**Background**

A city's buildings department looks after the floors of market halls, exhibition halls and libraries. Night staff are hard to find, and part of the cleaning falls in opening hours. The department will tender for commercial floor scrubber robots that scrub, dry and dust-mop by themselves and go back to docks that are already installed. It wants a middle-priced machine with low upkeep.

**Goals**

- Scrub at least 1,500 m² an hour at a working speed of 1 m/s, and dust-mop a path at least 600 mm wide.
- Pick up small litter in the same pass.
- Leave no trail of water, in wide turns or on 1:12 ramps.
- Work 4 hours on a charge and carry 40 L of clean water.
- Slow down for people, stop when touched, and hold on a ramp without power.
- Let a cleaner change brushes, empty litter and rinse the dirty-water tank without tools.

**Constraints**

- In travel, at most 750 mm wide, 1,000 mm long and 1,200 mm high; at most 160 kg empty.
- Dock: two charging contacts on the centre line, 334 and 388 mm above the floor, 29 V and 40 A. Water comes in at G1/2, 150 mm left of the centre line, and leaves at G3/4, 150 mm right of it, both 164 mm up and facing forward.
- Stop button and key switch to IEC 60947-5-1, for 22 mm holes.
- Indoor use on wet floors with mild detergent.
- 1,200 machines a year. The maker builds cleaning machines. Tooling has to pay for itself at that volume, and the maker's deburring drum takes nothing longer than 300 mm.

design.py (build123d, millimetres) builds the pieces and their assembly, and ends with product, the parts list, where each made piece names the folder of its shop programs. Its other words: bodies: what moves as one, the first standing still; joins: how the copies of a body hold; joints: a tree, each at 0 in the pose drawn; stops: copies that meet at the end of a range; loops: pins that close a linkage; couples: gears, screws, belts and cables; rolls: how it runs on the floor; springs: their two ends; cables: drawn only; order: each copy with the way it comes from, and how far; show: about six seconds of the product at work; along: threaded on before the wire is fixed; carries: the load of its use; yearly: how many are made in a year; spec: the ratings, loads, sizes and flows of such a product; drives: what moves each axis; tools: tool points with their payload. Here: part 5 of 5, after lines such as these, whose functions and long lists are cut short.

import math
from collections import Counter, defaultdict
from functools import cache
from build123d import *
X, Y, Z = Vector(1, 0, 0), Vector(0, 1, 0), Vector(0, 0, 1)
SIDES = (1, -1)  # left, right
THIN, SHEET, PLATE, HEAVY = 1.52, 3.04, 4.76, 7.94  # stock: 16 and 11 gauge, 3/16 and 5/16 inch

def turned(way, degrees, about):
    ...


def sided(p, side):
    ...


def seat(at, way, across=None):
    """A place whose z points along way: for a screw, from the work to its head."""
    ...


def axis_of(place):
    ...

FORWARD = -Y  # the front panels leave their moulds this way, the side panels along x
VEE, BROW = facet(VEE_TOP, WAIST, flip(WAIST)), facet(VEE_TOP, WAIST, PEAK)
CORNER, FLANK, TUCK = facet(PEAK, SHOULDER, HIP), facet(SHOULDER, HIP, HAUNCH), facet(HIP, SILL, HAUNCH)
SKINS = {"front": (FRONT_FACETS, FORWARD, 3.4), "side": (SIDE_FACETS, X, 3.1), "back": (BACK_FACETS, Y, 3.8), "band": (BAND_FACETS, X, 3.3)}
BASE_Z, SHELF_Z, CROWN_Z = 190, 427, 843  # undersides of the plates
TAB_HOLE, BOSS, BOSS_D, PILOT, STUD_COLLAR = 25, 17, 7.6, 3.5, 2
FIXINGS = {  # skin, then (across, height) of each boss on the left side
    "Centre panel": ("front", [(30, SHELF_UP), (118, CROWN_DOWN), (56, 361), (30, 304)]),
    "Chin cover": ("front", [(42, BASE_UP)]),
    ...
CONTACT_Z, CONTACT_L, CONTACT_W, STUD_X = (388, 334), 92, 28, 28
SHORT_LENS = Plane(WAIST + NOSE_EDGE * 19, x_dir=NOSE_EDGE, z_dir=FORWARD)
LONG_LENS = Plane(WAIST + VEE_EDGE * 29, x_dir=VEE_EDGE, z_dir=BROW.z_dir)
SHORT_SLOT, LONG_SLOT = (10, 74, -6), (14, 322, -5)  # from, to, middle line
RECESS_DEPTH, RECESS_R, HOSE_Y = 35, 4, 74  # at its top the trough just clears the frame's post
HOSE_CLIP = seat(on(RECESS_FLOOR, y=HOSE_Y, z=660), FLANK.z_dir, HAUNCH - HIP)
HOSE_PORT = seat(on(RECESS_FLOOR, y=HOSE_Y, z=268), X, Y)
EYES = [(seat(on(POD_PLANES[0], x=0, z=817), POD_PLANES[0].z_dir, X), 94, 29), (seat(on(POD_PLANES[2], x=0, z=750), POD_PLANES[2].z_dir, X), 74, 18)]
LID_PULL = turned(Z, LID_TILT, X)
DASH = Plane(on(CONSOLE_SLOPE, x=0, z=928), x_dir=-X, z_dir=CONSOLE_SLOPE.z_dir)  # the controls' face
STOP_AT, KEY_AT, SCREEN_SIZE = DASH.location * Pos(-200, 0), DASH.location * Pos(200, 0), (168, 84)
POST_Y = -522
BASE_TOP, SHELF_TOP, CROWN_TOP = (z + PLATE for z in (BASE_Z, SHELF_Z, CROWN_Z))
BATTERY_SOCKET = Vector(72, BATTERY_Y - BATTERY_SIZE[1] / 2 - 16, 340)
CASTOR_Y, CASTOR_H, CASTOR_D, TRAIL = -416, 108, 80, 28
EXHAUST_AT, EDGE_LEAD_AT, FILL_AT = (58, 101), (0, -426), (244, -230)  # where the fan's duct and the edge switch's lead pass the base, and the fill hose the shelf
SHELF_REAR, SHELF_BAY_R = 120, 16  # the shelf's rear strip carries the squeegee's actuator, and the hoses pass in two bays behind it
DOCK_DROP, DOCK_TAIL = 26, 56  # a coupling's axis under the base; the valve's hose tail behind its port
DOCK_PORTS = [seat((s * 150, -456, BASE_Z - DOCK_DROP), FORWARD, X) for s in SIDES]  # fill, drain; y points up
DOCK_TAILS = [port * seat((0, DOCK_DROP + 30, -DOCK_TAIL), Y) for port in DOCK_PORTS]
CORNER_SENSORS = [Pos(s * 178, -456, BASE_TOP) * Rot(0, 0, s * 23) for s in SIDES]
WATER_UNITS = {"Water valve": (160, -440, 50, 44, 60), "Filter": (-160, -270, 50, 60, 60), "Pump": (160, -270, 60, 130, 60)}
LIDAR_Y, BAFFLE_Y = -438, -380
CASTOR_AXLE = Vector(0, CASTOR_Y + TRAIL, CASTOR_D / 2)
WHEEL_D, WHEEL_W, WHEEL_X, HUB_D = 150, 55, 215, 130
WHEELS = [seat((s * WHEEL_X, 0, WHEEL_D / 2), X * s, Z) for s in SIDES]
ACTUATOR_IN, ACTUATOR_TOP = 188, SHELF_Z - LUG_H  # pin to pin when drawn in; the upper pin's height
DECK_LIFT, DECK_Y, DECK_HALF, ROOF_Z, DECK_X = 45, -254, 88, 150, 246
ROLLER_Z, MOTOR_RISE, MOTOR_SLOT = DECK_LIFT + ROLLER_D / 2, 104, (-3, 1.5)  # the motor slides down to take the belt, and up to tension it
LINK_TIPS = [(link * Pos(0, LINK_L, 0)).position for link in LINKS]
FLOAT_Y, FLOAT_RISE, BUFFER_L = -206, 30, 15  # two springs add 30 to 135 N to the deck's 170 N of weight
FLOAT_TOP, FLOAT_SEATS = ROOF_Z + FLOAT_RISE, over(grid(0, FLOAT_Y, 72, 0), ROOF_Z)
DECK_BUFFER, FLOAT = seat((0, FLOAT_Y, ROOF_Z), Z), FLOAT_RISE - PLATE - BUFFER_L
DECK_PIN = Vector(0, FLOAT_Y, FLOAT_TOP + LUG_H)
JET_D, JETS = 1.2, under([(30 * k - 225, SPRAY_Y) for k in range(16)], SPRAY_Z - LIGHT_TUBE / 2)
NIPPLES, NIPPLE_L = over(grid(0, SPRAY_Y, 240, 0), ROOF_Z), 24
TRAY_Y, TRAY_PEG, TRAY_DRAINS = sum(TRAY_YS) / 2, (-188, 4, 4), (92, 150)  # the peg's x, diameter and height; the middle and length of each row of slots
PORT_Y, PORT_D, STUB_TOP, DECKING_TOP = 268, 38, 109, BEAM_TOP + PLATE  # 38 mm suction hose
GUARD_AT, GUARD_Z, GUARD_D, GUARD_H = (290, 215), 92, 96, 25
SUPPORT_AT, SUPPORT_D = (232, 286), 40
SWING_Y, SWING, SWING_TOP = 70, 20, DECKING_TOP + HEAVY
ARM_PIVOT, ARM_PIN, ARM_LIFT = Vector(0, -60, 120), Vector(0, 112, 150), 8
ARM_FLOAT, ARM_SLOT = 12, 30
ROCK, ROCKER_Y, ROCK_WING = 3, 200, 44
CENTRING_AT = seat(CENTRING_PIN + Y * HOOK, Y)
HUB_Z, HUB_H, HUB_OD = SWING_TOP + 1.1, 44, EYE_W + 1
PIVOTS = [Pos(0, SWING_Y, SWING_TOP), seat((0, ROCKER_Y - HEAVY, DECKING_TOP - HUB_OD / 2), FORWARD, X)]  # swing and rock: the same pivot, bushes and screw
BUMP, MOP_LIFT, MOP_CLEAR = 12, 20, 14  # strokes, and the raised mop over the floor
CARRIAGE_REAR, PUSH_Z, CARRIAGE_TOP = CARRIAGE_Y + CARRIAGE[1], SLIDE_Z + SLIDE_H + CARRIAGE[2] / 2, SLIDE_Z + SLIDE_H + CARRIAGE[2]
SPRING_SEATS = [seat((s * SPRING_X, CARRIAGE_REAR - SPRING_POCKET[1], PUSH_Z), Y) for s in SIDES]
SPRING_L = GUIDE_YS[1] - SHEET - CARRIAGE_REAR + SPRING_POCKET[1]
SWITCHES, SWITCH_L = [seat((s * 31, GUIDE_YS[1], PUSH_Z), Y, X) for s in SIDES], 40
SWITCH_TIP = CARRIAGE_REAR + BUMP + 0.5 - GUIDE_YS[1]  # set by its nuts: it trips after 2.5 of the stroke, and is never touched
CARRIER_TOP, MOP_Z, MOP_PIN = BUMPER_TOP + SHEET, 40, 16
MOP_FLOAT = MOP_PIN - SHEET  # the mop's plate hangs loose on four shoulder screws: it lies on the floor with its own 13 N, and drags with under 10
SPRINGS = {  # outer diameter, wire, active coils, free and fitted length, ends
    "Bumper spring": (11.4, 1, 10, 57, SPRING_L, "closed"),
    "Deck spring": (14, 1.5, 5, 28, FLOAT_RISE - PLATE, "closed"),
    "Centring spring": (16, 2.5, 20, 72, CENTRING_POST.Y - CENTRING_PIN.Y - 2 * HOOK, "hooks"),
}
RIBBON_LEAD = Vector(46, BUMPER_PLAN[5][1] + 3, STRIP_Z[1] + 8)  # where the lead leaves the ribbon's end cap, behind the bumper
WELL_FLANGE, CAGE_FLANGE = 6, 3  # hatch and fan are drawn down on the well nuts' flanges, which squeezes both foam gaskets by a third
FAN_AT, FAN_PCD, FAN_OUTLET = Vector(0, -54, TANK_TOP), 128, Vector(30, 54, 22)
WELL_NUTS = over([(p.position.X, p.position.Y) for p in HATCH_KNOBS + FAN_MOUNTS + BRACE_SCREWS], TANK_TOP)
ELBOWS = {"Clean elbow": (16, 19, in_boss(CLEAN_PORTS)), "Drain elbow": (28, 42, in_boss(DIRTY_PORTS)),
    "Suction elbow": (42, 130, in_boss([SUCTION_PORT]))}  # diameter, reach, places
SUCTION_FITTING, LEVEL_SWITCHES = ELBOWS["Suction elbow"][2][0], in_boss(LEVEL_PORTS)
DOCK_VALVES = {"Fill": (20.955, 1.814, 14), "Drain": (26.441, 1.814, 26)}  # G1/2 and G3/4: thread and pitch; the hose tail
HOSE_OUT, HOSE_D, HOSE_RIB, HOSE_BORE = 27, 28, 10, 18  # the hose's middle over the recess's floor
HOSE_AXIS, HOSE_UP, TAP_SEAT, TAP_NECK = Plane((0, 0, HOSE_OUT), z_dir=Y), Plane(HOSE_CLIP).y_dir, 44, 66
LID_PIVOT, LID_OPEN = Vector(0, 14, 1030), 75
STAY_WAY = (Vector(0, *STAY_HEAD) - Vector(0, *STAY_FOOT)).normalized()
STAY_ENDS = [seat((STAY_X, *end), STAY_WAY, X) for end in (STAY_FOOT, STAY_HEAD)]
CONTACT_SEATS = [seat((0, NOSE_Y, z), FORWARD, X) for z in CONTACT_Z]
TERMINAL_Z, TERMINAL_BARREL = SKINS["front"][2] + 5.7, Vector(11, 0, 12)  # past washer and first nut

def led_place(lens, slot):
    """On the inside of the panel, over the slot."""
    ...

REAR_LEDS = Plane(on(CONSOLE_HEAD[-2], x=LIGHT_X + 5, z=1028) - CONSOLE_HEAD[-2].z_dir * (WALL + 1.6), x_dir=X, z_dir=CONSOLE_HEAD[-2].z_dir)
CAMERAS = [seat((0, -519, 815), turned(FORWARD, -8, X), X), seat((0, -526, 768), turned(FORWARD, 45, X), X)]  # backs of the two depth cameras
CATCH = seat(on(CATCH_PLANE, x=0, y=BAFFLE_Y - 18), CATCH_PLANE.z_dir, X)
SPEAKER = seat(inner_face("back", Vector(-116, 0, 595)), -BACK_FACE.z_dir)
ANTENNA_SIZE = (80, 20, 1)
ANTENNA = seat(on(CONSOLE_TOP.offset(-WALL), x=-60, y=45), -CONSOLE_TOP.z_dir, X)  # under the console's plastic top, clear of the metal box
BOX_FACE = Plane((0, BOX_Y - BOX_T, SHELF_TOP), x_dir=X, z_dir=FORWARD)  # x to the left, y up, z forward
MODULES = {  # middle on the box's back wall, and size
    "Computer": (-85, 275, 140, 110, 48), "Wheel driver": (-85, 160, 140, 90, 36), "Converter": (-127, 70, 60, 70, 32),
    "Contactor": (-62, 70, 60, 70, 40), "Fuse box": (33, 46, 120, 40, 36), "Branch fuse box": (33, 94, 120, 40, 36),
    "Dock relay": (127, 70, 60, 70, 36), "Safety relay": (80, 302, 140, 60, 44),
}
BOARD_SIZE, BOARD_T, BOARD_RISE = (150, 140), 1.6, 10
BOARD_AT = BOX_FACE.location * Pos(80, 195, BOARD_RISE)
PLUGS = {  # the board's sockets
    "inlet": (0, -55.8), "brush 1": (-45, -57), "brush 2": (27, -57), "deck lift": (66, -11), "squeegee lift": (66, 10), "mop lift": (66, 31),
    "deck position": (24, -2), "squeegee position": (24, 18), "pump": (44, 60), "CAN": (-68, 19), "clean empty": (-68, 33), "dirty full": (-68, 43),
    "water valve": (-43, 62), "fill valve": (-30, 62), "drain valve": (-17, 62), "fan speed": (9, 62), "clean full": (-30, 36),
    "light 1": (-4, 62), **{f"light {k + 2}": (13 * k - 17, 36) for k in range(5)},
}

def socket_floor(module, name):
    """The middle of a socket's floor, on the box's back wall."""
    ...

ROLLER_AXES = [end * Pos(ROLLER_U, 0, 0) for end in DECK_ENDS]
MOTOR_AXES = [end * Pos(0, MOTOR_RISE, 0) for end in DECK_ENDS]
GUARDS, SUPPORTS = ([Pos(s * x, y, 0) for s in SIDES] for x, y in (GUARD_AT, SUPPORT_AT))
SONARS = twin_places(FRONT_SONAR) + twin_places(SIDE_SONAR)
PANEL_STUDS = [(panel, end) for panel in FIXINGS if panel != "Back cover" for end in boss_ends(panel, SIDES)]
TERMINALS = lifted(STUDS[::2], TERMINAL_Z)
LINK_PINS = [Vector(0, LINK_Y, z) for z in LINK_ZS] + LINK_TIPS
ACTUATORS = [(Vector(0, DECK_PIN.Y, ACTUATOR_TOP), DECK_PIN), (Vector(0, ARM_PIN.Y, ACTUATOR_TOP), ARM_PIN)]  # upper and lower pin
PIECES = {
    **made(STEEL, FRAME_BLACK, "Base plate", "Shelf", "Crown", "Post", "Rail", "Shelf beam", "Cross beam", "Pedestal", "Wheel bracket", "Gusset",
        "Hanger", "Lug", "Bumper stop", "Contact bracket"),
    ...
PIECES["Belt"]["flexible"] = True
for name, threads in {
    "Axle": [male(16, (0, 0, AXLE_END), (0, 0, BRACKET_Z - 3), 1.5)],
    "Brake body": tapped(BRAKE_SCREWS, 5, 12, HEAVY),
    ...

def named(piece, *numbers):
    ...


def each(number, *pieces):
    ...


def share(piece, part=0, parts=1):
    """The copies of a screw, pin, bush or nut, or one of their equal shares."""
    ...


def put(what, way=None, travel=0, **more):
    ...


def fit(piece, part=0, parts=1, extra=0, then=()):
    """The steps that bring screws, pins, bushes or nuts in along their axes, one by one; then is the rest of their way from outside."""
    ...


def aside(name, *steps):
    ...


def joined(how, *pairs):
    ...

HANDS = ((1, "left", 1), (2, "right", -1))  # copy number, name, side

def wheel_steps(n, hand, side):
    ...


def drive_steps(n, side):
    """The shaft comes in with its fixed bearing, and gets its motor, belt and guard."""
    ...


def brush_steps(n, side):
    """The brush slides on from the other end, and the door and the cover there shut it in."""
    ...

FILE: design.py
def cover_steps(n, side):
    out = X * side
    return [
        aside(f"belt cover {n}", put(f"Belt cover-{n}"), put(named("Skirt stud", 3 * n - 2, 3 * n - 1, 3 * n), out, 20), put(f"Skirt-{n}", out, 20),
            put(f"Skirt strip-{n}", out, 20), *fit("Skirt nut", n - 1, 2)),
        put(f"@belt cover {n}", out, 60), put(f"Belt cover screw-{2 * n - 1}", Y * side, 14), put(f"Belt cover screw-{2 * n}", -Y * side, 14),
    ]


def holder(end):
    """The plate whose tab carries that end of a panel's boss."""
    plates = {"Base plate-1": BASE_Z, "Shelf-1": SHELF_Z, "Crown-1": CROWN_Z}
    return next((name for name, z in plates.items() if abs(end.position.Z - z) < 2 * TAB_HOLE), "Contact bracket-1")


def grommet_steps(way):
    return put([f"Panel grommet-{k}" for k, (_, end) in enumerate(PANEL_STUDS, 1) if axis_of(end).dot(way) < -0.9], way, 12)


def fork_steps(k, then=()):
    """The steps of a pin through a pair of lugs or arms."""
    return [*fit("Fork pin", k, 5, then=then), *fit("Fork washer", k, 5, then=then), *fit("Fork nut", k, 5, then=then)]


def panel_steps(panel, name, sides, *more):
    """A panel gets its studs and fittings, and is pressed on."""
    pull = sided(SKINS[FIXINGS[panel][0]][1], sides[0])
    studs = [f"Panel stud-{k}" for k, (owner, end) in enumerate(PANEL_STUDS, 1) if owner == panel and math.copysign(1, end.position.X) in sides]
    return [aside(name.lower(), put(f"{name}-1"), put(studs, -pull, 25), *more), put(f"@{name.lower()}", pull, 200)]


def front_steps(n, hand, side):
    brow, hand = sided(BROW.z_dir, side), hand.title()
    fittings = [put(f"{hand} corner insert-1", FORWARD, 60), put(f"Long lens-{n}", brow, 20), put(f"Long LED strip-{n}", -brow, 30),
        put(f"Ultrasonic sensor-{n}", FORWARD, 30)]
    return [*panel_steps("Cheek", f"{hand} cheek", [side], *fittings), *panel_steps("Chin", f"{hand} chin", [side])]


def flank_steps(n, hand, side):
    out, normal, hand = X * side, sided(FLANK.z_dir, side), hand.title()
    hose = [put("Hose clip-1", normal, 60), *fit("Hose clip screw"),
        aside("drain hose", put("Drain hose-1"), put(each(1, "Drain tap", "Tap head"), HOSE_UP, 25)), put("@drain hose", out, 80)] if side > 0 else []
    return [
        *panel_steps("Rear panel", f"{hand} rear panel", [side], put(f"Seam strip-{n}", -out, 90), *hose),
        *panel_steps("Side panel", f"{hand} side panel", [side], put(f"Ultrasonic sensor-{n + 2}", normal, 30)),
    ]


ORDER = [
    # frame
    put("Base plate-1"), *fit("Base nut"), put(named("Rail", 1, 2), -Z, 40), put("Pedestal-1", -Z, 60), put(named("Wheel bracket", 1, 2), -Z, 60),
    put(named("Gusset", 1, 2, 3, 4), -Z, 170), put(named("Hanger", 1, 2) + named("Bumper stop", 1, 2), -Z, 100),
    put(named("Post", 1, 2, 3, 4), Z, 60), put(named("Shelf beam", 1, 2), Z, 460), put("Cross beam-1", Z, 460),
    aside("shelf", put("Shelf-1"), put(named("Lug", 1, 2, 3, 4), -Z, 50)), put("@shelf", Z, 480), put("Crown-1", Z, 60),
    put(named("Large grommet", 1, 2, 3) + named("Small grommet", 1, 2, 3) + ["Hose grommet-1"], Z, 20),
    # sensors
    put(named("Corner sensor", 1, 2), Z, 60), *fit("Corner sensor screw"), put(["Lidar-1", *named("Slot camera", 1, 2)], Z, 80),
    *fit("Crown screw"), aside("baffle", put("Baffle-1"), put("Lid magnet-1", axis_of(CATCH), 15), *fit("Magnet nut")), put("@baffle", Z, 80),
    *fit("Baffle screw"),
    aside("cameras", put("Camera bracket-1"), *(put(f"Depth camera-{k + 1}", axis_of(c), 30) for k, c in enumerate(CAMERAS)), *fit("Camera screw")),
    put("@cameras", FORWARD, 80), *fit("Camera bracket screw"), *fit("Camera bracket nut"), put("Slot sill-1", Z, 20),
    # dock valves
    *(step for name in DOCK_VALVES for step in (aside(name.lower(), put(f"{name} valve-1"), put(f"{name} coupling-1", FORWARD, 20)),
        put(f"@{name.lower()}", -Z, 60))), *fit("Dock valve screw", extra=90),
    # bumper carriage
    aside("bumper guide", put("Bumper guide-1"), *fit("Guide nut"), put(named("Bumper switch", 1, 2), Y, 40), put(named("Switch nut", 1, 2), Y, 40),
        put(named("Switch nut", 3, 4), -Y, 30)),
    put("@bumper guide", path=[Z * 50, -Y * 150]), *(put(each(n, "Slide rail", "Slide block"), Z, 60) for n in (1, 2)), *fit("Guide screw"),
    aside("carriage", put("Carriage-1"), put(each(1, "Mop column", "Mop post"), Z, 120), *fit("Column screw", extra=100),
        put(named("Bumper spring", 1, 2), Y, 30)),
    put("@carriage", path=[Z * 64, -Y * 150]), *fit("Carriage screw", extra=110), *fit("Spring guide"),
    put("Contact bracket-1", FORWARD, 80), *fit("Contact bracket screw"), *map(grommet_steps, (FORWARD, X, -X)),
    # brush deck
    *(put(f"Link bracket-{n}", path=[Z * 2, Y * 160, X * side * 400]) for n, _, side in HANDS), *fit("Link bracket bolt", extra=120),
    *(step for k in (0, 1) for step in (
        aside(f"link {k + 1}", put(f"Link tube-{k + 1}"), put(f"Link arm-{2 * k + 1}", X, 20), put(f"Link arm-{2 * k + 2}", -X, 20),
            *fit("Link bush", k, 4), *fit("Link bush", k + 2, 4)),
        put(f"@link {k + 1}", path=[Z * (130 - 80 * k), Y * 20, X * 420]), *fit("Link pin", k, 4),
        *fit("Link nut", k, 4, then=[Z * (130 - 80 * k)]))),
    put(each(1, "Actuator", "Actuator rod"), -Z, 350), *fork_steps(0, [-Z * 60]),
    aside("pressure plate", put("Pressure plate-1"), put(named("Lug", 5, 6), Z, 30)),
    aside("deck", put("Hood-1"), *fit("Hood nut"), put("Deck side-1", X, 30), put("Deck side-2", -X, 30), put(named("Tower", 1, 2), Z, 30),
        put(named("Door pin", 1, 2), X, 20), put(named("Door pin", 3, 4), -X, 20),
        aside("spray bar", put("Spray bar-1"), put("Tube plug-1", X, 15), put("Tube plug-2", -X, 15)), put("@spray bar", -Z, 110),
        put(named("Feed nipple", 1, 2), Z, 30), *fit("Nipple nut"),
        put(["Deck buffer-1", *named("Deck spring", 1, 2)], Z, 40), *fit("Buffer nut"), put("@pressure plate", Y, 80), *fit("Float pin"),
        *fit("Float nut"),
        *(step for steps in (drive_steps, brush_steps, cover_steps) for n, _, side in HANDS for step in steps(n, side)),
        put("Tray cradle-1", Y, 60), *fit("Cradle screw")),
    put("@deck", -Z, 330), *fork_steps(1), *fit("Link pin", 1, 2), *fit("Link nut", 1, 2),
    # water units, battery, squeegee arm and running gear
    *(put(f"{name}-1", path=[-Z * 32, Y * (-290 - y), X * math.copysign(260, x)]) for name, (x, y, *_) in WATER_UNITS.items()),
    *fit("Water unit screw", extra=125), put("Battery-1", path=[Z * 3, Y * 350]), *fit("Battery bolt"),
    put(each(2, "Actuator", "Actuator rod"), Y, 120), *fork_steps(2), *fit("Arm bush"),
    aside("rocker", put("Rocker plate-1"), put("Rocker lug-1", FORWARD, 20), put("Swing pivot-2", FORWARD, 20), *fit("Centring post")),
    aside("swing plate", put("Swing plate-1"), put("Swing pivot-1", Z, 20), put("Rocker hub-1", -Z, 20), *fit("Swing bush", 1, 2), *fit("Swing stop"),
        put("@rocker", Y, 60), put("Pivot washer-2", FORWARD, 20), *fit("Pivot screw", 1, 2)),
    aside("lift arm", put("Swing hub-1"), put("Lift arm-1", X, 20), put("Lift arm-2", -X, 20), put("Cross shaft-1", X, 120),
        *fit("Swing bush", 0, 2), *fork_steps(4), put("@swing plate", -Z, 60), put("Pivot washer-1", Z, 50), *fit("Pivot screw", 0, 2),
        put("Centring spring-1", path=[Z * 25, Y * 60])),
    put("@lift arm", -Z, 150), *fit("Arm pin"), *fork_steps(3),
    put(each(1, "Castor plate", "Castor fork", "Castor wheel"), -Z, 60), *fit("Castor bolt"), *fit("Castor nut"),
    *(step for hand in HANDS for step in wheel_steps(*hand)),
    # electrics and tanks
    aside("electronics", put("Box back-1"), put(named("Clinch nut", 1, 2), Z, 10), put(each(1, *MODULES), FORWARD, 70),
        *fit("Module screw", extra=45), put(named("Standoff", 1, 2, 3, 4), FORWARD, 40), put("Cleaning board-1", FORWARD, 60), *fit("Board screw"),
        put("Box cover-1", FORWARD, 100), *fit("Box screw")),
    put("@electronics", path=[Z * 5, Y * 150, Z * 560]), *fit("Box bolt", extra=60),
    aside("clean tank", put("Clean tank-1"), put("Small boss-1", -Z, 12), put(named("Small boss", 2, 4), X, 12), put("Small boss-3", Y, 12),
        put("Clean elbow-1", -Z, 15)),
    aside("recovery tank", put("Recovery tank-1"), put(["Small boss-5", *named("Drain boss", 1, 2), "Suction boss-1"], Y, 12)),
    put("@clean tank", Z, 560), put("@recovery tank", Z, 400), put(named("Tank bar", 1, 2), Z, 120), *fit("Tank bar screw"),
    put("Filler cap-1", Z, 120),
    put(named("Drain elbow", 1, 2) + named("Level switch", 1, 3) + ["Suction socket-1"], Y, 150),
    put(["Clean elbow-2", "Level switch-2"], X, 150), put("Inlet pipe-1", path=[-Y * 45, (Z - Y) * 260]),
    put(named("Well nut", *range(1, len(WELL_NUTS) + 1)) + ["Float cage-1"], Z, 130), put("Tank brace-1", Z, 40), *fit("Brace screw"),
    put("Strainer basket-1", Z, 220),
    aside("hatch", put("Hatch-1"), put("Hatch gasket-1", -Z, 15)), put("@hatch", Z, 40), put(named("Hatch knob", 1, 2), Z, 40),
    aside("fan", put("Vacuum fan-1"), put("Fan gasket-1", -Z, 10)), put("@fan", Z, 60), *fit("Fan screw"),
    # bands, and the rear housing with the lid
    *(step for _, hand, side in HANDS for step in panel_steps("Band", f"{hand.title()} band", [side])),
    aside("lid", put("Lid-1"), put(each(1, "Left hinge arm", "Right hinge arm"), -LID_PULL, 120), *fit("Lid screw"), *fit("Hinge bush"),
        put("Strike-1", -axis_of(CATCH), 30)),
    *(aside(f"{hand} light", put(f"{hand.title()} rear light-1"), put(f"Rear LED strip-{n}", -Y, 50)) for n, hand, _ in HANDS),
    *(aside(f"{hand} hinge post", put(f"{hand.title()} hinge post-1"), *fit("Foot nut", n - 1, 2), *fit("Lid stop", n - 1, 2),
        *fit("Lid stop nut", n - 1, 2)) for n, hand, _ in HANDS),
    aside("top", put("Console-1"), put("Antenna-1", axis_of(ANTENNA), 20), put("@left light", Y, 60), put("@right light", Y, 60),
        put(each(1, "Screen", "Stop button", "Key switch"), DASH.z_dir, 60), put(named("Control nut", 1, 2), -DASH.z_dir, 50),
        put("@left hinge post", -Y, 200), put("@right hinge post", -Y, 200), *fit("Console screw"), put("@lid", -Y, 150), *fit("Hinge pin"),
        *fit("Hinge nut"),
        put(each(1, "Stay foot spacer", "Stay head spacer"), -X, 30), put(each(1, "Stay rod", "Stay tube"), -X, 40), *fit("Stay foot pin"),
        *fit("Stay head pin"), *fit("Stay nut")),
    put("@top", Z, 250), *fit("Hinge bolt", extra=10, then=[Y * 120]),
    # panels
    aside("pod", put("Camera pod-1"), put("Upper window-1", -VEE.z_dir, 45), put("Lower window-1", path=[-axis_of(EYES[1][0]) * 6, -VEE.z_dir * 45])),
    aside("upper contact", put("Upper contact-1"), put(named("Contact stud", 1, 2), Y, 20)),
    aside("lower contact", put("Lower contact-1"), put(named("Contact stud", 3, 4), Y, 20)),
    *panel_steps("Centre panel", "Centre panel", SIDES, put("@pod", VEE.z_dir, 30), *fit("Pod screw"), put("@upper contact", FORWARD, 30),
        put("@lower contact", FORWARD, 30),
        *fit("Contact washer", extra=8), *fit("Contact nut", extra=8), put(named("Ring terminal", 1, 2), Y, 20), *fit("Terminal nut"),
        put("Dock sensor-1", Y, 30), put(named("Short lens", 1, 2), FORWARD, 20), put(named("Short LED strip", 1, 2), Y, 30)),
    *panel_steps("Chin cover", "Chin cover", SIDES), *(step for steps in (front_steps, flank_steps) for hand in HANDS for step in steps(*hand)),
    aside("back cover", put("Back cover-1"), put("Speaker-1", -Y, 60)), put("@back cover", Y, 100), *fit("Back cover screw"),
    put("Suction elbow-1", Y, 120),
    # bumper and squeegee
    aside("edge", put("Edge strip-1"), put("Edge switch-1", Z, 20)),
    aside("bumper", put("Bumper-1"), put("Bumper carrier-1", Z, 20), put(named("Post pin", 1, 2), Z, 20), put(named("Mop spacer", 1, 2, 3, 4), -Z, 100),
        *fit("Carrier screw"), put("@edge", -Z, 20)),
    put("@bumper", path=[-Z * 15, FORWARD * 260]), *fit("Post screw"), put("Mop plate-1", -Z, 30), *fit("Mop pin"), put("Mop-1", -Z, 20),
    aside("squeegee plate", put("Squeegee plate-1"), put(named("Guard post", 1, 2) + named("Mount stud", 1, 2), Z, 20), *fit("Stem nut")),
    aside("squeegee", put("Squeegee beam-1"), put("Rear blade-1", Y, 100), put("Front blade-1", -Y, 100), put("Rear band-1", Y, 100),
        put("Front band-1", -Y, 100), *fit("Blade screw"),
        put("@squeegee plate", Z, 60), *fit("Beam screw"),
        *(put(named(piece, 1, 2), Z, 80) for piece in ("Guard roller", "Guard washer", "Guard nut", "Wing screw")),
        *(put(each(n, "Support fork", "Support wheel"), -Z, 150) for n in (1, 2)),
        *(put(named(piece, 1, 2), Z, 80) for piece in ("Adjuster sleeve", "Adjuster nut", "Adjuster knob"))),
    put("@squeegee", Y, 200), put(named("Squeegee knob", 1, 2), Z, 30),
    put("Debris tray-1", path=[Z * (TRAY_PEG[2] + 1), -X * 560]),
]

FORK, PIVOT = ("Fork pin", "Fork washer", "Fork nut"), ("Swing pivot", "Pivot washer", "Pivot screw")
BODIES = {
    "frame": ["Base plate-1"],
    **{f"{hand} wheel": each(n, "Tyre", "Hub shell", "Hub cover", "Hub cap", "Wheel rotor", "Main bearing outer", "End bearing outer", "Hub seal",
        "Encoder ring", "Brake hub", "Brake disc")
       + [c for piece in ("Hub screw", "Hub cap screw", "Brake disc screw") for c in share(piece, n - 1, 2)] for n, hand, _ in HANDS},
    "castor fork": ["Castor fork-1"], "castor wheel": ["Castor wheel-1"],
    **{f"{level} link": [f"Link tube-{k + 1}", *named("Link arm", 2 * k + 1, 2 * k + 2), *share("Link bush", k, 4), *share("Link bush", k + 2, 4)]
        for k, level in enumerate(("lower", "upper"))},
    "pressure plate": ["Pressure plate-1", *named("Lug", 5, 6), *each(2, *FORK)],
    "deck": each(1, "Hood", "Debris tray", "Tray cradle", "Spray bar", "Deck buffer") + named("Skirt stud", *range(1, 7))
    + share("Link pin", 1, 2) + share("Link nut", 1, 2)
    + [c for k in (1, 2, 3, 4) for c in each(k, "Bearing housing", "Roller bearing outer", "Roller seal", "Door pin", "Belt cover screw")]
    + [c for n in (1, 2) for c in each(n, "Deck side", "Roller door", "Door knob", "Tower", "Brush motor", "Belt", "Belt cover", "Belt guard", "Skirt",
        "Skirt strip", "Feed nipple", "Tube plug", "Deck spring", "Float pin")]
    + [c for piece in ("Housing screw", "Motor screw", "Belt guard screw", "Cradle screw", "Skirt nut", "Hood nut", "Nipple nut", "Buffer nut",
        "Float nut") for c in share(piece)],
    **{f"{which} roller": each(n, "Roller brush", "Roller shaft", "Roller pulley", "Pulley pin") + named("Roller bearing inner", n, 5 - n)
        for n, which in ((1, "front"), (2, "rear"))},
    **{f"{which} roller motor": each(n, "Brush motor shaft", "Motor pulley", "Set screw") for n, which in ((1, "front"), (2, "rear"))},
    "deck actuator": ["Actuator-1"], "deck actuator rod": ["Actuator rod-1"], "squeegee actuator": ["Actuator-2"],
    "squeegee actuator rod": ["Actuator rod-2"],
    "lift arm": each(1, "Cross shaft", "Swing hub", "Centring spring") + named("Lift arm", 1, 2) + share("Swing bush", 0, 2) + share("Arm pin")
    + each(5, *FORK), "lift pin": each(4, *FORK),
    "swing plate": each(1, "Swing plate", "Rocker hub", *PIVOT) + share("Swing stop") + share("Swing bush", 1, 2),
    "squeegee": each(1, "Rocker plate", "Rocker lug", "Centring post", "Squeegee beam", "Squeegee plate", "Rear blade", "Front blade", "Rear band",
        "Front band") + each(2, *PIVOT)
    + [c for n in (1, 2) for c in each(n, "Squeegee knob", "Mount stud", "Guard post", "Guard washer", "Guard nut", "Wing screw",
        "Support fork", "Stem nut", "Adjuster sleeve", "Adjuster nut", "Adjuster knob")]
    + share("Blade screw") + share("Beam screw"),
    **{f"{hand} {part.lower()}": [f"{part}-{n}"] for n, hand, _ in HANDS for part in ("Guard roller", "Support wheel")},
    "carriage": each(1, "Carriage", "Mop column") + named("Slide block", 1, 2) + share("Carriage screw") + share("Column screw"),
    "bumper": each(1, "Bumper", "Mop post", "Bumper carrier", "Edge strip", "Edge switch") + named("Mop spacer", 1, 2, 3, 4)
    + named("Post pin", 1, 2) + share("Post screw") + share("Carrier screw") + share("Mop pin"),
    "mop": each(1, "Mop plate", "Mop"), "tap head": ["Tap head-1"],
    "lid": each(1, "Lid", "Left hinge arm", "Right hinge arm", "Stay head pin", "Stay head spacer", "Strike") + ["Stay nut-2"]
    + share("Lid screw") + share("Hinge bush"),
    "stay rod": ["Stay rod-1"], "stay tube": ["Stay tube-1"],
}

JOINS = [
    # MIG fillet welds
    *joined("weld", *((c, "Base plate-1") for c in named("Rail", 1, 2) + named("Post", 1, 2, 3, 4) + named("Wheel bracket", 1, 2)
        + named("Gusset", 1, 2, 3, 4) + named("Bumper stop", 1, 2) + ["Pedestal-1"])),
    *joined("weld", *((f"Post-{n}", plate) for n in (1, 2, 3, 4) for plate in ("Shelf-1", "Crown-1")),
        *((f"Gusset-{k}", f"Wheel bracket-{(k + 1) // 2}") for k in (1, 2, 3, 4))),
    *joined("weld", *((f"Shelf beam-{(k + 1) // 2}", f"Post-{k}") for k in (1, 2, 3, 4)),
        *(pair for n in (1, 2) for pair in (("Cross beam-1", f"Shelf beam-{n}"), (f"Hanger-{n}", f"Rail-{n}")))),
    *joined("weld", *((f"Lug-{k}", "Shelf-1" if k < 5 else "Pressure plate-1") for k in range(1, 7))),
    *joined("weld", *((c, "Hood-1") for c in named("Deck side", 1, 2) + named("Tower", 1, 2)),
        *((f"Link arm-{k}", f"Link tube-{(k + 1) // 2}") for k in (1, 2, 3, 4))),
    *joined("weld", *((arm, c) for arm in named("Lift arm", 1, 2) for c in each(1, "Swing hub", "Cross shaft")), ("Swing pivot-1", "Swing plate-1")),
    *joined("weld", ("Rocker hub-1", "Swing plate-1"), ("Rocker lug-1", "Rocker plate-1"), ("Swing pivot-2", "Rocker lug-1")),
    *joined("weld", ("Guard post-1", "Squeegee plate-1"), ("Guard post-2", "Squeegee plate-1")),
    # stud and projection welds
    *joined("weld", *((f"Contact stud-{k}", "Upper contact-1" if k < 3 else "Lower contact-1") for k in (1, 2, 3, 4)),
        *((f"Skirt stud-{k}", f"Belt cover-{(k + 2) // 3}") for k in range(1, 7))),
    *joined("weld", *((c, plate) for piece, plate in (("Base nut", "Base plate-1"), ("Hood nut", "Hood-1"), ("Guide nut", "Bumper guide-1"),
        ("Stem nut", "Squeegee plate-1")) for c in share(piece))),
    *(join for n, hand, _ in HANDS for join in joined("weld", (f"Mount stud-{n}", "Squeegee plate-1"),
        *((c, f"{hand.title()} hinge post-1") for c in share("Foot nut", n - 1, 2)))),
    *(join for n in (1, 2) for join in (
        *joined("press", *(each(n, *pair) for pair in (("Main bearing outer", "Hub cover"), ("End bearing outer", "Hub shell"),
            ("Hub seal", "Hub cover"), ("Axle sleeve", "Axle"), ("Pulley pin", "Roller shaft"), ("Pulley pin", "Roller pulley"), ("Arm bush", "Hanger")))),
        *joined("press", *(each(n, ring, "Axle") for ring in ("Main bearing inner", "End bearing inner"))),  # a push fit, as the axle stands still
        *joined("press", each(n, "Wheel stator", "Axle")),  # up to its shoulder, with retaining compound; the key carries the torque
        *joined("glue", *(each(n, *pair) for pair in (("Wheel rotor", "Hub shell"), ("Tyre", "Hub shell"), ("Encoder ring", "Hub cover"),
            ("Encoder head", "Wheel stator")))),
        *joined("press", (f"Swing bush-{n}", "Swing hub-1"), (f"Swing bush-{n + 2}", "Rocker hub-1"), (f"Clinch nut-{n}", "Box back-1"),
            (f"Roller bearing inner-{2 * n - 1}", f"Roller shaft-{n}"), (f"Tube plug-{n}", "Spray bar-1"), (f"Post pin-{n}", "Bumper carrier-1")),
        [f"Small grommet-{n}", "Crown-1", "snap"])),
    *joined("snap", *((c, "Base plate-1") for c in [*named("Large grommet", 1, 2, 3), "Small grommet-3"]), ("Hose grommet-1", "Shelf-1")),
    *joined("press", *(pair for k in (1, 2, 3, 4) for pair in (each(k, "Roller bearing outer", "Bearing housing"),
        each(k, "Roller seal", "Bearing housing"), (f"Door pin-{k}", f"Deck side-{(k + 1) // 2}"))),
        *((f"Link bush-{k}", f"Link arm-{(k - 1) % 4 + 1}") for k in range(1, 9))),
    # spin welds
    *joined("weld", *((c, "Clean tank-1") for c in named("Small boss", 1, 2, 3, 4)),
        *((c, "Recovery tank-1") for c in ["Small boss-5", *named("Drain boss", 1, 2), "Suction boss-1"])),
    *joined("press", *((f"Well nut-{k + 1}", "Recovery tank-1") for k in range(len(WELL_NUTS)))),  # pushed in, and swollen behind the wall by its screw
    ["Filler cap-1", "Clean tank-1", "snap"], ["Float cage-1", "Recovery tank-1", "snap"], ["Debris tray-1", "Tray cradle-1", "rests"],
    ["Suction elbow-1", "Suction socket-1", "press"],  # pushed on by hand over an O-ring
    ["Inlet pipe-1", "Suction socket-1", "glue"], ["Strainer basket-1", "Recovery tank-1", "rests"],
    *joined("snap", *(pair for k, (_, end) in enumerate(PANEL_STUDS, 1)
        for pair in (each(k, "Panel stud", "Panel grommet"), (f"Panel grommet-{k}", holder(end))))),
    *(join for n, hand, _ in HANDS for side in [hand.title()] for join in (
        *joined("glue", *((c, f"{side} cheek-1") for c in (f"{side} corner insert-1", f"Long lens-{n}", f"Long LED strip-{n}")),
            (f"Short lens-{n}", "Centre panel-1"), (f"Short LED strip-{n}", "Centre panel-1")),
        *joined("glue", (f"Seam strip-{n}", f"{side} rear panel-1"), (f"{side} rear light-1", "Console-1"),
            (f"Rear LED strip-{n}", f"{side} rear light-1")),
        *joined("snap", (f"Ultrasonic sensor-{n}", f"{side} cheek-1"), (f"Ultrasonic sensor-{n + 2}", f"{side} side panel-1")),
        [f"Hinge bush-{n}", f"{side} hinge arm-1", "press"])),
    *joined("glue", ("Upper window-1", "Camera pod-1"), ("Lower window-1", "Camera pod-1"), ("Dock sensor-1", "Centre panel-1"),
        ("Screen-1", "Console-1"), ("Antenna-1", "Console-1"), ("Speaker-1", "Back cover-1")),
    *joined("glue", ("Edge strip-1", "Bumper-1"), ("Edge switch-1", "Edge strip-1"), ("Hatch gasket-1", "Hatch-1"), ("Fan gasket-1", "Vacuum fan-1")),
    *joined("glue", ("Strike-1", "Lid-1"), ("Slot sill-1", "Crown-1"), ("Drain tap-1", "Drain hose-1")),
    ["Drain hose-1", "Hose clip-1", "snap"],
    ["Mop-1", "Mop plate-1", "glue"],  # only its hook tape is stuck on, and the cloth peels off for washing
]


def hinge(name, on, moves, at, axis=X, **more):
    return {"name": name, "type": "hinge", "on": on, "moves": moves, "at": at, "axis": axis, **more}


def slide(name, on, moves, at, axis, low, high, **more):
    return {"name": name, "type": "slide", "on": on, "moves": moves, "at": at, "axis": axis, "range": [low, high], **more}


ARM_STROKE = ACTUATOR_TOP - ARM_PIN.Z - (ACTUATORS[1][0] - ARM_PIVOT - turned(ARM_PIN - ARM_PIVOT, ARM_LIFT, X)).length
JOINTS = [
    *(hinge(f"{hand} wheel", "frame", f"{hand} wheel", WHEELS[n - 1].position) for n, hand, _ in HANDS),
    hinge("castor swivel", "frame", "castor fork", (0, CASTOR_Y, CASTOR_H), Z), hinge("castor wheel", "castor fork", "castor wheel", CASTOR_AXLE),
    hinge("deck actuator pivot", "frame", "deck actuator", ACTUATORS[0][0]),
    slide("deck lift", "deck actuator", "deck actuator rod", DECK_PIN, -Z, 0, DECK_LIFT + FLOAT, after={"deck float": 0}),
    hinge("lower link", "frame", "lower link", LINK_PINS[0]), hinge("upper link", "frame", "upper link", LINK_PINS[1]),
    hinge("deck level", "lower link", "deck", LINK_TIPS[0]),
    slide("deck float", "deck", "pressure plate", (0, FLOAT_Y, FLOAT_TOP), -Z, 0, FLOAT, after={"deck lift": DECK_LIFT + FLOAT}),
    *(joint for n, which in ((0, "front"), (1, "rear")) for joint in (
        hinge(f"{which} roller", "deck", f"{which} roller", ROLLER_AXES[n].position),
        hinge(f"{which} roller motor", "deck", f"{which} roller motor", (MOTOR_AXES[n] * Pos(0, 0, DECK_X)).position))),
    hinge("squeegee actuator pivot", "frame", "squeegee actuator", ACTUATORS[1][0]),
    slide("squeegee lift", "squeegee actuator", "squeegee actuator rod", ARM_PIN, Z, -ARM_FLOAT, round(ARM_STROKE),
        after={"squeegee float.slide": 0}),
    # The lift pin lies in the arms' slots: once the floor carries the squeegee, the pin runs on and leaves it free to follow the floor.
    {"name": "squeegee float", "type": "turn-slide", "on": "lift arm", "moves": "lift pin", "at": ARM_PIN, "axis": -Z, "about": X,
        "range": {"slide": [0, ARM_SLOT]}, "after": {"squeegee lift": -ARM_FLOAT}, "holds_by": "load"},
    hinge("lift arm", "frame", "lift arm", ARM_PIVOT),
    hinge("squeegee swing", "lift arm", "swing plate", (0, SWING_Y, HUB_Z), Z, range=[-SWING, SWING], holds_by="load"),
    hinge("squeegee rock", "swing plate", "squeegee", PIVOTS[1].position, Y, range=[-ROCK, ROCK], after={"squeegee lift": round(ARM_STROKE)},
        holds_by="load"),
    *(joint for n, hand, _ in HANDS for joint in (
        hinge(f"{hand} guard roller", "squeegee", f"{hand} guard roller", GUARDS[n - 1].position + Z * GUARD_Z, Z),
        hinge(f"{hand} support wheel", "squeegee", f"{hand} support wheel", SUPPORTS[n - 1].position + Z * SUPPORT_D / 2))),
    slide("bumper", "frame", "carriage", (0, POST_Y, PUSH_Z), Y, 0, BUMP),
    slide("mop lift", "carriage", "bumper", (0, POST_Y, CARRIAGE_TOP), -Z, 0, MOP_LIFT, after={"mop float": MOP_LIFT - MOP_CLEAR}),
    slide("mop float", "bumper", "mop", (0, POST_Y, MOP_Z), Z, 0, MOP_FLOAT, holds_by="load"),
    hinge("drain tap", "frame", "tap head", (HOSE_CLIP * Pos(0, TAP_NECK, HOSE_OUT)).position, HOSE_UP, range=[0, 90],
        holds_by=["Drain tap-1", "Tap head-1"]),
    hinge("lid", "frame", "lid", LID_PIVOT, -X, range=[0, LID_OPEN], holds_by=["Stay tube-1", "Stay rod-1"]),
    hinge("stay foot", "frame", "stay rod", STAY_ENDS[0].position), slide("stay", "stay rod", "stay tube", STAY_ENDS[1].position, STAY_WAY, 0, 35),
]


def cable(d, *route, finish="black rubber"):
    """A cable along corners, each rounded to 3.5 diameters. A body's name among them hands it on to that body: it hangs free between the corners on both sides."""
    points, bodies, body = [], [], "frame"
    for item in route:
        if isinstance(item, str):
            body = item
        else:
            points.append(Vector(item))
            bodies.append(body)
    legs = [b - a for a, b in zip(points, points[1:])]
    wanted = [0, *(3.5 * d * math.tan(math.radians(a.get_angle(b) / 2)) for a, b in zip(legs, legs[1:])), 0]
    through = [[bodies[0], points[0], legs[0].normalized()]]
    for k in range(1, len(legs)):
        reach = min(wanted[k], *(0.97 * legs[j].length * wanted[k] / (wanted[j] + wanted[j + 1]) for j in (k - 1, k)))
        through += [[bodies[k], points[k] + leg.normalized() * reach * sense, leg.normalized()]
            for leg, sense in ((legs[k - 1], -1), (legs[k], 1)) if bodies[k + sense] == bodies[k]]
    return {"d": d, "finish": finish, "through": [*through, [bodies[-1], points[-1], legs[-1].normalized()]]}


def lead(point, lane):
    """From a socket in the electronics box forward to a lane, 0 to 3, behind the cover."""
    return [point, Vector(point.X, -451 - 6 * lane, point.Z)]


def socket(module, name, lane=1):
    return lead(BOX_FACE.from_local_coords(socket_floor(module, name)), lane)


def plug(name, lane=1):
    return lead((BOARD_AT * Pos(*PLUGS[name], BOARD_T)).position, lane)


def link(d, a, b):
    return cable(d, *a, *reversed(b))


def below(start, x, z):
    """Down through the shelf to a lane that runs aft."""
    return [*start, (x, start[1].Y, SHELF_Z + 20), (x, start[1].Y, z)]


def aft(start, side, k):
    """Lane k along the side of the battery."""
    return [*below(start, side * (104 - 7 * (k % 2)), 318 - 9 * k), (side * (104 - 7 * (k % 2)), -200, 318 - 9 * k), (side * 190, -140, 318 - 9 * k)]


def aloft(start, k):
    """Lane k over the box, along the right side under the crown, and up into the console."""
    x, y, z = -236 - 6 * (k % 2), -12 + 7 * (k // 2), 790 + 7 * (k // 2)
    return [*start, (start[1].X, start[1].Y, z), (x, -440, z), (x, y, z), (x, y, 880 + 8 * k), (-200, 30, 880 + 8 * k)]


def tail(unit, side):
    x, y, wide, _, drop = WATER_UNITS[unit]
    return Vector(x + side * (wide / 2 + 10), y, SHELF_Z - drop)


def spot(place, x=0, y=0, z=0):
    return (place * Pos(x, y, z)).position


def elbow_end(kind, k):
    d, reach, places = ELBOWS[kind]
    return spot(places[k], 0, 2 * d, reach)


def onto(place, z, run):
    """The last stretch of a cable that arrives along a place's z."""
    return [spot(place, z=z + run), spot(place, z=z)]


def strip_end(plane, along, side):
    """The last stretch of a cable to the back of an LED strip."""
    return [sided(plane.from_local_coords((along, 0, z)), side) for z in (-16, 0)]


LONG_LEDS, SHORT_LEDS, HOSE = led_place(LONG_LENS, LONG_SLOT), led_place(SHORT_LENS, SHORT_SLOT), "#c8d2d6 plastic"

# Rails; each fuse suits the thinnest wire behind it
#   battery, 25.6 V 100 A: 2 x 16 mm2 to the fuse box, which has 80 A for the contactor, 50 A for charging, 7.5 A for the converter and 3 A for the safety relay.
#   charging, 29 V 40 A, 10 mm2: the dock's contacts reach the fuse box through the dock relay. They are dead until the safety relay drives its coil,
#     which it does when the computer reports the dock sensor's answer and the wheels stand.
#   motor rail, 25.6 V 80 A, 16 mm2: contactor, then the branch fuse box, with 40 A and 6 mm2 to the wheel driver (its input is limited to that; 2 x 30 A in the phases),
#     25 A and 4 mm2 to the cleaning board, and 15 A and 2.5 mm2 to the fan (12.5 A). The board has a fuse of its own for the pump, and one for valves and lights.
#   minus: both fuse boxes have a minus bar. Motor rail, wheel driver and charging have single cores, and each a return of the same section.
#   logic rail, 12 V 8 A: converter, computer; the computer feeds lidar, corner sensors and screen with 12 V, and cameras and ultrasonic sensors with 5 V.
# Drivers and inputs
#   wheel driver: both hub motors with their Hall sensors and encoders (through the hollow axles), and both brakes (0.5 A).
#   cleaning board: brush motors (7.5 A, limited to 10 by their shunts), three lifts (2.9 A) with the potentiometers of deck and squeegee, pump, three valves,
#     six LED strips, the fan's speed, and the switches for clean tank empty and recovery tank full. The switch for clean tank full lies in series with the fill valve.
#   computer: CAN to wheel driver and cleaning board; Ethernet, USB or serial to each sensor, to the screen and to the safety relay; the speaker;
#     a coaxial lead to the antenna in the console.
#   safety relay: key switch and stop button hold the contactor; when it drops the motors are dead and the brakes set. The key switch's second pole starts the converter.
#     The other inputs leave the rail on, and work the wheel driver's safety inputs. Anything in the lidar's field, 0.9 m ahead, limits the speed to 0.08 m/s.
#     A touch on bumper or ribbon stops the wheels, and then allows only reversing, at 0.08 m/s, until it is free.
# Each other lead is a cable of several cores with a plug; plugs, ties, hose clamps and the tee behind the water valve are not drawn
CABLES = [
    # supply and bus
    *(cable(8, *socket("Fuse box", pole, 2), (BATTERY_SOCKET.X + u, -463, BATTERY_SOCKET.Z), BATTERY_SOCKET + X * u, finish=finish)
        for pole, u, finish in (("minus", -6, "black rubber"), ("plus", 6, "#c3202a rubber"))),

    *(link(d, socket(a, a_socket, lane), socket(b, b_socket, lane)) for d, a, a_socket, b, b_socket, lane in (
        (8, "Fuse box", "contactor", "Contactor", "in", 0), (8, "Contactor", "out", "Branch fuse box", "supply", 1),
        (7, "Branch fuse box", "wheels", "Wheel driver", "supply", 0), (7, "Fuse box", "charging", "Dock relay", "battery", 0),
        (8, "Branch fuse box", "return", "Fuse box", "motor return", 1), (7, "Wheel driver", "return", "Branch fuse box", "wheel return", 2),
        (7, "Dock relay", "return", "Fuse box", "charging return", 3),
        (4, "Fuse box", "converter", "Converter", "supply", 2), (4, "Converter", "12 V", "Computer", "supply", 0),
        (3, "Fuse box", "safety", "Safety relay", "supply", 3), (4, "Computer", "wheel CAN", "Wheel driver", "CAN", 0),
        (4, "Safety relay", "contactor", "Contactor", "coil", 3), (3, "Safety relay", "converter", "Converter", "start", 2),
        (4, "Safety relay", "wheels", "Wheel driver", "safety", 2), (3, "Safety relay", "computer", "Computer", "safety", 1),
        (3, "Safety relay", "dock", "Dock relay", "coil", 3))),
    link(7, socket("Branch fuse box", "board"), plug("inlet")), link(4, socket("Computer", "board CAN", 0), plug("CAN", 0)),
    cable(6, *below(socket("Dock relay", "plus", 3), 52, CONTACT_Z[0]), *onto(TERMINALS[0] * Pos(TERMINAL_BARREL), 0, 35), finish="#c3202a rubber"),
    cable(6, *below(socket("Dock relay", "minus", 2), 43, CONTACT_Z[1] + 14), *onto(TERMINALS[1] * Pos(TERMINAL_BARREL), 0, 30)),
    # wheels and brakes
    *(wire for _, hand, s in HANDS for wire in (
        cable(6.5, *aft(socket("Wheel driver", f"{hand} motor"), s, 4), (s * 190, -84, 282), (s * 190, -84, 150), (s * 108, -70, 75), (s * 108, 0, 75),
            (s * (WHEEL_X - 2), 0, 75)),
        cable(4, *aft(socket("Wheel driver", f"{hand} brake"), s, 3), (s * 190, -70, 291), (s * 190, -70, 160), (s * 168, -30, 150), (s * 168, -12, 123)))),
    # brushes and lifts
    *(cable(6, *below(plug(f"brush {3 - n}", 2), s * 80, 250), (s * 80, -345, 250), (s * 80, -345, 300), "deck", (s * 140, DECK_Y, 300),
        (s * 140, DECK_Y, ROLLER_Z + MOTOR_RISE + 32)) for n, _, s in HANDS),
    *(wire for d, what, drop in ((5, "lift", 0), (3, "position", 10)) for wire in (
        cable(d, *below(plug(f"deck {what}"), 88, 380 - drop), (88, FLOAT_Y - 30, 380 - drop), "deck actuator", (70, FLOAT_Y + 38, 330 - drop),
            (18, FLOAT_Y + 38, 330 - drop)),
        cable(d, *aft(plug(f"squeegee {what}", 2), -1, 1 + drop // 10), (-190, 66, 309 - drop), (-80, 84, 309 - drop), "squeegee actuator",
            (-76, 150, 330 - drop), (-18, 150, 330 - drop)))),
    cable(5, *below(plug("mop lift", 3), 20, 402), (20, -490, 402), "carriage", (0, POST_Y - 4, 385), (0, POST_Y, CARRIAGE_TOP + 98)),
    # water units, level switches and fan
    cable(4, *below(plug("pump"), 110, 340), (110, -365, 340), (160, -365, 352), (160, -332, 352)),
    cable(4, *below(plug("water valve", 3), 100, 325), (160, -440, 325), (160, -440, SHELF_Z - 76)),
    *(cable(4, *below(plug(f"{name} valve", 0), s * 98, 284), (s * 140, -342, 284), *onto(port * seat((-s * 10, 8, -DOCK_TAIL - 35), -Z), 0, 23))
        for name, s, port in zip(("fill", "drain"), SIDES, DOCK_PORTS)),
    cable(3, *aft(plug("clean empty", 2), -1, 0), (-190, 75, 318), (-62, 85, 400), (-62, SHELF_REAR + 12, 412), *onto(LEVEL_SWITCHES[0], 8, 22)),
    cable(3, *plug("clean full", 2), (50, -463, 800), (234, -440, 800), *onto(LEVEL_SWITCHES[1], 8, 24)),
    cable(3, *aloft(plug("dirty full", 3), 6)[:-1], (-190, 22, 915), (-138, 22, 915), (-136, 56, 915), *onto(LEVEL_SWITCHES[2], 8, 31)),
    *(cable(d, *aloft(start, k), (-60, 30, 880 + 8 * k), (-10 * k, 22, 1010), (-10 * k, FAN_AT.Y + 35, 1010))
        for k, (d, start) in enumerate(((6, socket("Branch fuse box", "fan", 2)), (3, plug("fan speed", 2))))),
    # stop circuit, screen, antenna and speaker
    cable(4, *aloft(socket("Safety relay", "key", 0), 2), *onto(KEY_AT, -42, -20)[1:]),
    cable(4, *aloft(socket("Safety relay", "stop", 1), 3), (185, 26, 880), *onto(STOP_AT, -42, -20)),
    *(cable(3, *below(socket("Safety relay", f"{hand} bumper", 1 + n), s * 12, 260), (s * 31, -405, 260),
        *onto(SWITCHES[n - 1], SWITCH_TIP + SWITCH_L, 17)) for n, hand, s in HANDS),
    cable(3, *below(socket("Safety relay", "edge", 0), 0, 275), (*EDGE_LEAD_AT, 255), (*EDGE_LEAD_AT, 160), (0, -456, 160), "bumper", (46, -486, 140),
        RIBBON_LEAD + Z * 25, RIBBON_LEAD),
    cable(5, *aloft(socket("Computer", "screen", 2), 4), (-40, 30, 895), *onto(DASH.location * Pos(0, 10), -12, -30)),
    cable(3, *aloft(socket("Computer", "antenna", 3), 5), (ANTENNA.position.X, 30, 920), *onto(ANTENNA, ANTENNA_SIZE[2], 40)),
    cable(3, *aft(socket("Computer", "speaker", 3), -1, 5), (-190, 75, 273), (-116, 85, 400), (-116, SHELF_REAR + 10, 412), *onto(SPEAKER, 26, 32)),
    # sensors
    *(cable(d, *socket(module, "lidar", 2), (x, -463, 795), (x, LIDAR_Y, 818), (x, LIDAR_Y, CROWN_TOP))
        for d, module, x in ((5, "Computer", -4), (4, "Safety relay", 4))),
    *(cable(3, *socket("Computer", f"{which} camera", 2 + k), (-20, -466, 795), (0, -496, 800 + 8 * (1 - k)), *onto(CAMERAS[k], 0, -16))
        for k, which in enumerate(("upper", "lower"))),
    *(wire for n, hand, s in HANDS for wire in (
        cable(3, *socket("Computer", f"{hand} camera", n), (s * 88, -457, 800), (s * 88, -420, 820), (s * 88, -420, 872), (s * 88, -454, 872)),
        cable(4, *below(socket("Computer", f"{hand} corner", n), s * 116, 305), *onto(CORNER_SENSORS[n - 1], 78, 25)),
        cable(3, *below(socket("Computer", f"sonar {n}", n), s * 92, 336), *onto(SONARS[n - 1], -18, -50)),
        cable(3, *below(socket("Computer", f"sonar {n + 2}", n), s * 86, 292), (s * 120, -352, 292), (s * 250, -343, 292), *onto(SONARS[n + 1], -18, -25)))),
    cable(3, *below(socket("Computer", "dock", 3), -20, CONTACT_Z[0] + 14), *onto(CONTACT_SEATS[0], -16, -20)),
    # lights
    *(wire for n, _, s in HANDS for wire in (
        cable(3, *plug(f"light {n}", 3), (s * 40, -469, 452), (s * 55, -500, 452), *strip_end(LONG_LEDS, 6, s)),
        cable(3, *below(plug(f"light {n + 2}", 3), s * 60, 405), *strip_end(SHORT_LEDS, 30, s)),
        cable(3, *aloft(plug(f"light {n + 4}", 3), 5), *([(180, 30, 905)] if s > 0 else []), (s * 185, 50, 990), *strip_end(REAR_LEDS, 12, s)))),
    # Clean water: tank, filter, pump, valve, spray bar; and from the fill valve to the tank
    cable(11, elbow_end("Clean elbow", 0), (-150, -185, 393), (-245, -190, 385), tail("Filter", -1) - X * 50, tail("Filter", -1), finish=HOSE),
    cable(11, tail("Filter", 1), tail("Pump", -1), finish=HOSE),
    cable(11, tail("Pump", 1), tail("Pump", 1) + X * 45, tail("Water valve", 1) + X * 50, tail("Water valve", 1), finish=HOSE),
    *(cable(7, tail("Water valve", -1), (s * 66 - 6, -440, 367), (s * 66, -415, 222), (s * 66, -355, 222), (s * 66, -355, 290), "deck",
        spot(NIPPLES[n - 1], z=140), spot(NIPPLES[n - 1], z=22), finish=HOSE) for n, _, s in HANDS),
    cable(14, *onto(DOCK_TAILS[0], 0, 52)[::-1], (*FILL_AT, 272), (*FILL_AT, 480), elbow_end("Clean elbow", 1) - Z * 50, elbow_end("Clean elbow", 1),
        finish=HOSE),
    # Dirty water: squeegee to tank, in a bow that lets the squeegee sink and swing; tank to drain hose, and to drain valve
    cable(40, elbow_end("Suction elbow", 0), elbow_end("Suction elbow", 0) - Z * 54, (-160, 240, 480), "squeegee", (-150, 256, 320), (0, PORT_Y, 180),
        (0, PORT_Y, STUB_TOP)),
    cable(26, elbow_end("Drain elbow", 0), (160, SHELF_REAR + 24, 400), (165, HOSE_Y, HOSE_PORT.position.Z), spot(HOSE_PORT, z=-22)),
    cable(26, *onto(DOCK_TAILS[1], 0, 90)[::-1], (-262, -250, 262), (-262, 70, 250), (-150, 90, 262), (-160, SHELF_REAR + 24, 420), elbow_end("Drain elbow", 1)),
    # The fan's wet air is led down behind the tanks, and leaves under the base
    cable(30, FAN_AT + FAN_OUTLET + Z * WELL_FLANGE, (FAN_OUTLET.X, 42, 980), (FAN_OUTLET.X, 144, 862), (FAN_OUTLET.X, 144, 720),
        (EXHAUST_AT[0], 144, 560), (EXHAUST_AT[0], SHELF_REAR + 24, 400), (*EXHAUST_AT, 260), (*EXHAUST_AT, 165)),
]

product = {
    "name": "Floor scrubber robot",
    "yearly": 1200,
    "pieces": PIECES,
    "bodies": BODIES,
    "joins": JOINS,
    "joints": JOINTS,
    "loops": [
        {"between": ["upper link", "deck"], "at": LINK_TIPS[1], "axis": X},
        {"between": ["deck actuator rod", "pressure plate"], "at": DECK_PIN, "axis": X},
        {"between": ["squeegee actuator rod", "lift pin"], "at": ARM_PIN, "axis": X},
        {"between": ["stay tube", "lid"], "at": STAY_ENDS[1].position, "axis": X},
    ],
    "couples": [{"follows": f"{which} roller motor", "drive": f"{which} roller", "between": each(n, "Motor pulley", "Roller pulley"),
        "belt": f"Belt-{n}"} for n, which in ((1, "front"), (2, "rear"))],
    "stops": [
        {"joint": "squeegee swing", "at": SWING, "between": ["Swing stop-1", "Lift arm-1"]},
        {"joint": "squeegee swing", "at": -SWING, "between": ["Swing stop-2", "Lift arm-2"]},
        *({"joint": "squeegee float.slide", "at": end, "between": ["Fork pin-4", "Lift arm-1"]} for end in (0, ARM_SLOT)),
        {"joint": "deck float", "at": 0, "between": ["Pressure plate-1", "Float pin-1"]},
        {"joint": "deck float", "at": FLOAT, "between": ["Pressure plate-1", "Deck buffer-1"]},
        {"joint": "bumper", "at": 0, "between": ["Carriage-1", "Bumper guide-1"]},
        {"joint": "bumper", "at": BUMP, "between": ["Bumper carrier-1", "Bumper stop-1"]},
        {"joint": "mop float", "at": 0, "between": ["Mop plate-1", "Mop pin-1"]},
        {"joint": "mop float", "at": MOP_FLOAT, "between": ["Mop plate-1", "Mop spacer-1"]},
        *({"joint": "squeegee rock", "at": s * ROCK, "between": ["Rocker lug-1", "Swing plate-1"]} for s in SIDES),
        {"joint": "lid", "at": 0, "between": ["Lid-1", "Left band-1"]},
        {"joint": "lid", "at": LID_OPEN, "between": ["Left hinge arm-1", "Lid stop-1"]},
    ],
    "springs": [
        *({"copy": f"Bumper spring-{n}", "from": ["frame", spot(place, z=SPRING_L)], "to": ["carriage", spot(place)]}
            for n, place in enumerate(SPRING_SEATS, 1)),
        *({"copy": f"Deck spring-{n}", "from": ["deck", spot(place)], "to": ["pressure plate", spot(place, z=FLOAT_RISE - PLATE)]}
            for n, place in enumerate(FLOAT_SEATS, 1)),
        {"copy": "Centring spring-1", "from": ["lift arm", spot(CENTRING_AT)],
            "to": ["squeegee", spot(CENTRING_AT, z=SPRINGS["Centring spring"][4])]},
    ],
    "drives": [
        *({"joint": f"{hand} wheel", "by": each(n, "Wheel stator", "Wheel rotor"), "rated": 10, "peak": 25, "speed": 900, "brake": True}
            for n, hand, _ in HANDS),
        *({"joint": f"{which} roller", "by": each(n, "Brush motor", "Brush motor shaft"), "rated": 2.1, "peak": 2.8, "speed": 3500}
            for n, which in ((1, "front"), (2, "rear"))),
        # The lifts have no brake: their lead screws lock themselves
        *({"joint": joint, "by": each(n, "Actuator", "Actuator rod"), "rated": 500, "peak": 750, "speed": 12, "brake": True}
            for n, joint in ((1, "deck lift"), (2, "squeegee lift"))),
        {"joint": "mop lift", "by": each(1, "Mop column", "Mop post"), "rated": 200, "peak": 300, "speed": 8, "brake": True},
    ],
    "tools": [{"on": "Clean tank-1", "at": (0, -140, 550), "payload_kg": 42}],  # the water
    "carries": [{"on": ["Clean tank-1"], "newtons": 412}],
    "rolls": {"along": FORWARD, "wheels": [["left wheel", "Tyre-1"], ["right wheel", "Tyre-2"], ["castor wheel", "Castor wheel-1"],
        ["left support wheel", "Support wheel-1"], ["right support wheel", "Support wheel-2"]]},
    "cables": CABLES,
    "order": ORDER,
    "show": [
        {"move": {"deck lift": DECK_LIFT, "deck float": 0, "mop lift": MOP_CLEAR, "squeegee lift": -ARM_FLOAT,
            "squeegee float.slide": ARM_FLOAT}, "seconds": 1},
        {"move": {"deck lift": DECK_LIFT + FLOAT / 2, "deck float": FLOAT / 2, "mop lift": MOP_LIFT, "mop float": MOP_LIFT - MOP_CLEAR}, "seconds": 0.3},
        {"move": {"roll": 500, "front roller": 2160, "rear roller": -2160, "squeegee swing": 12}, "seconds": 2.5, "steady": True},
        {"move": {"deck lift": 0, "deck float": 0, "mop lift": 0, "mop float": 0, "squeegee swing": 0, "squeegee lift": 22, "squeegee float.slide": 0},
            "seconds": 1},
        {"move": {"lid": LID_OPEN}, "seconds": 1.2},
        {"move": {"lid": 0, "squeegee lift": 0, "squeegee float.slide": 0}, "seconds": 1},
    ],
    # Mean draw at work: brushes under 250 N 295 W, fan at its normal half power 150, wheels 45, computer and sensors 45, brakes 24, water 15.
    # The pack's 2560 Wh last 4 h at that with a tenth left, and 3.2 h with the fan at full power.
    "spec": {"size": [676, 903, 1080], "grams": 140000, "volts": 25.6, "watts": 575, "run_hours": 4,
        "flows": [{"of": "water", "bar": 0.1, "in": spot(NIPPLES[0], z=20), "out": spot(JETS[-1], z=-0.5), "bore": 1}]},
}
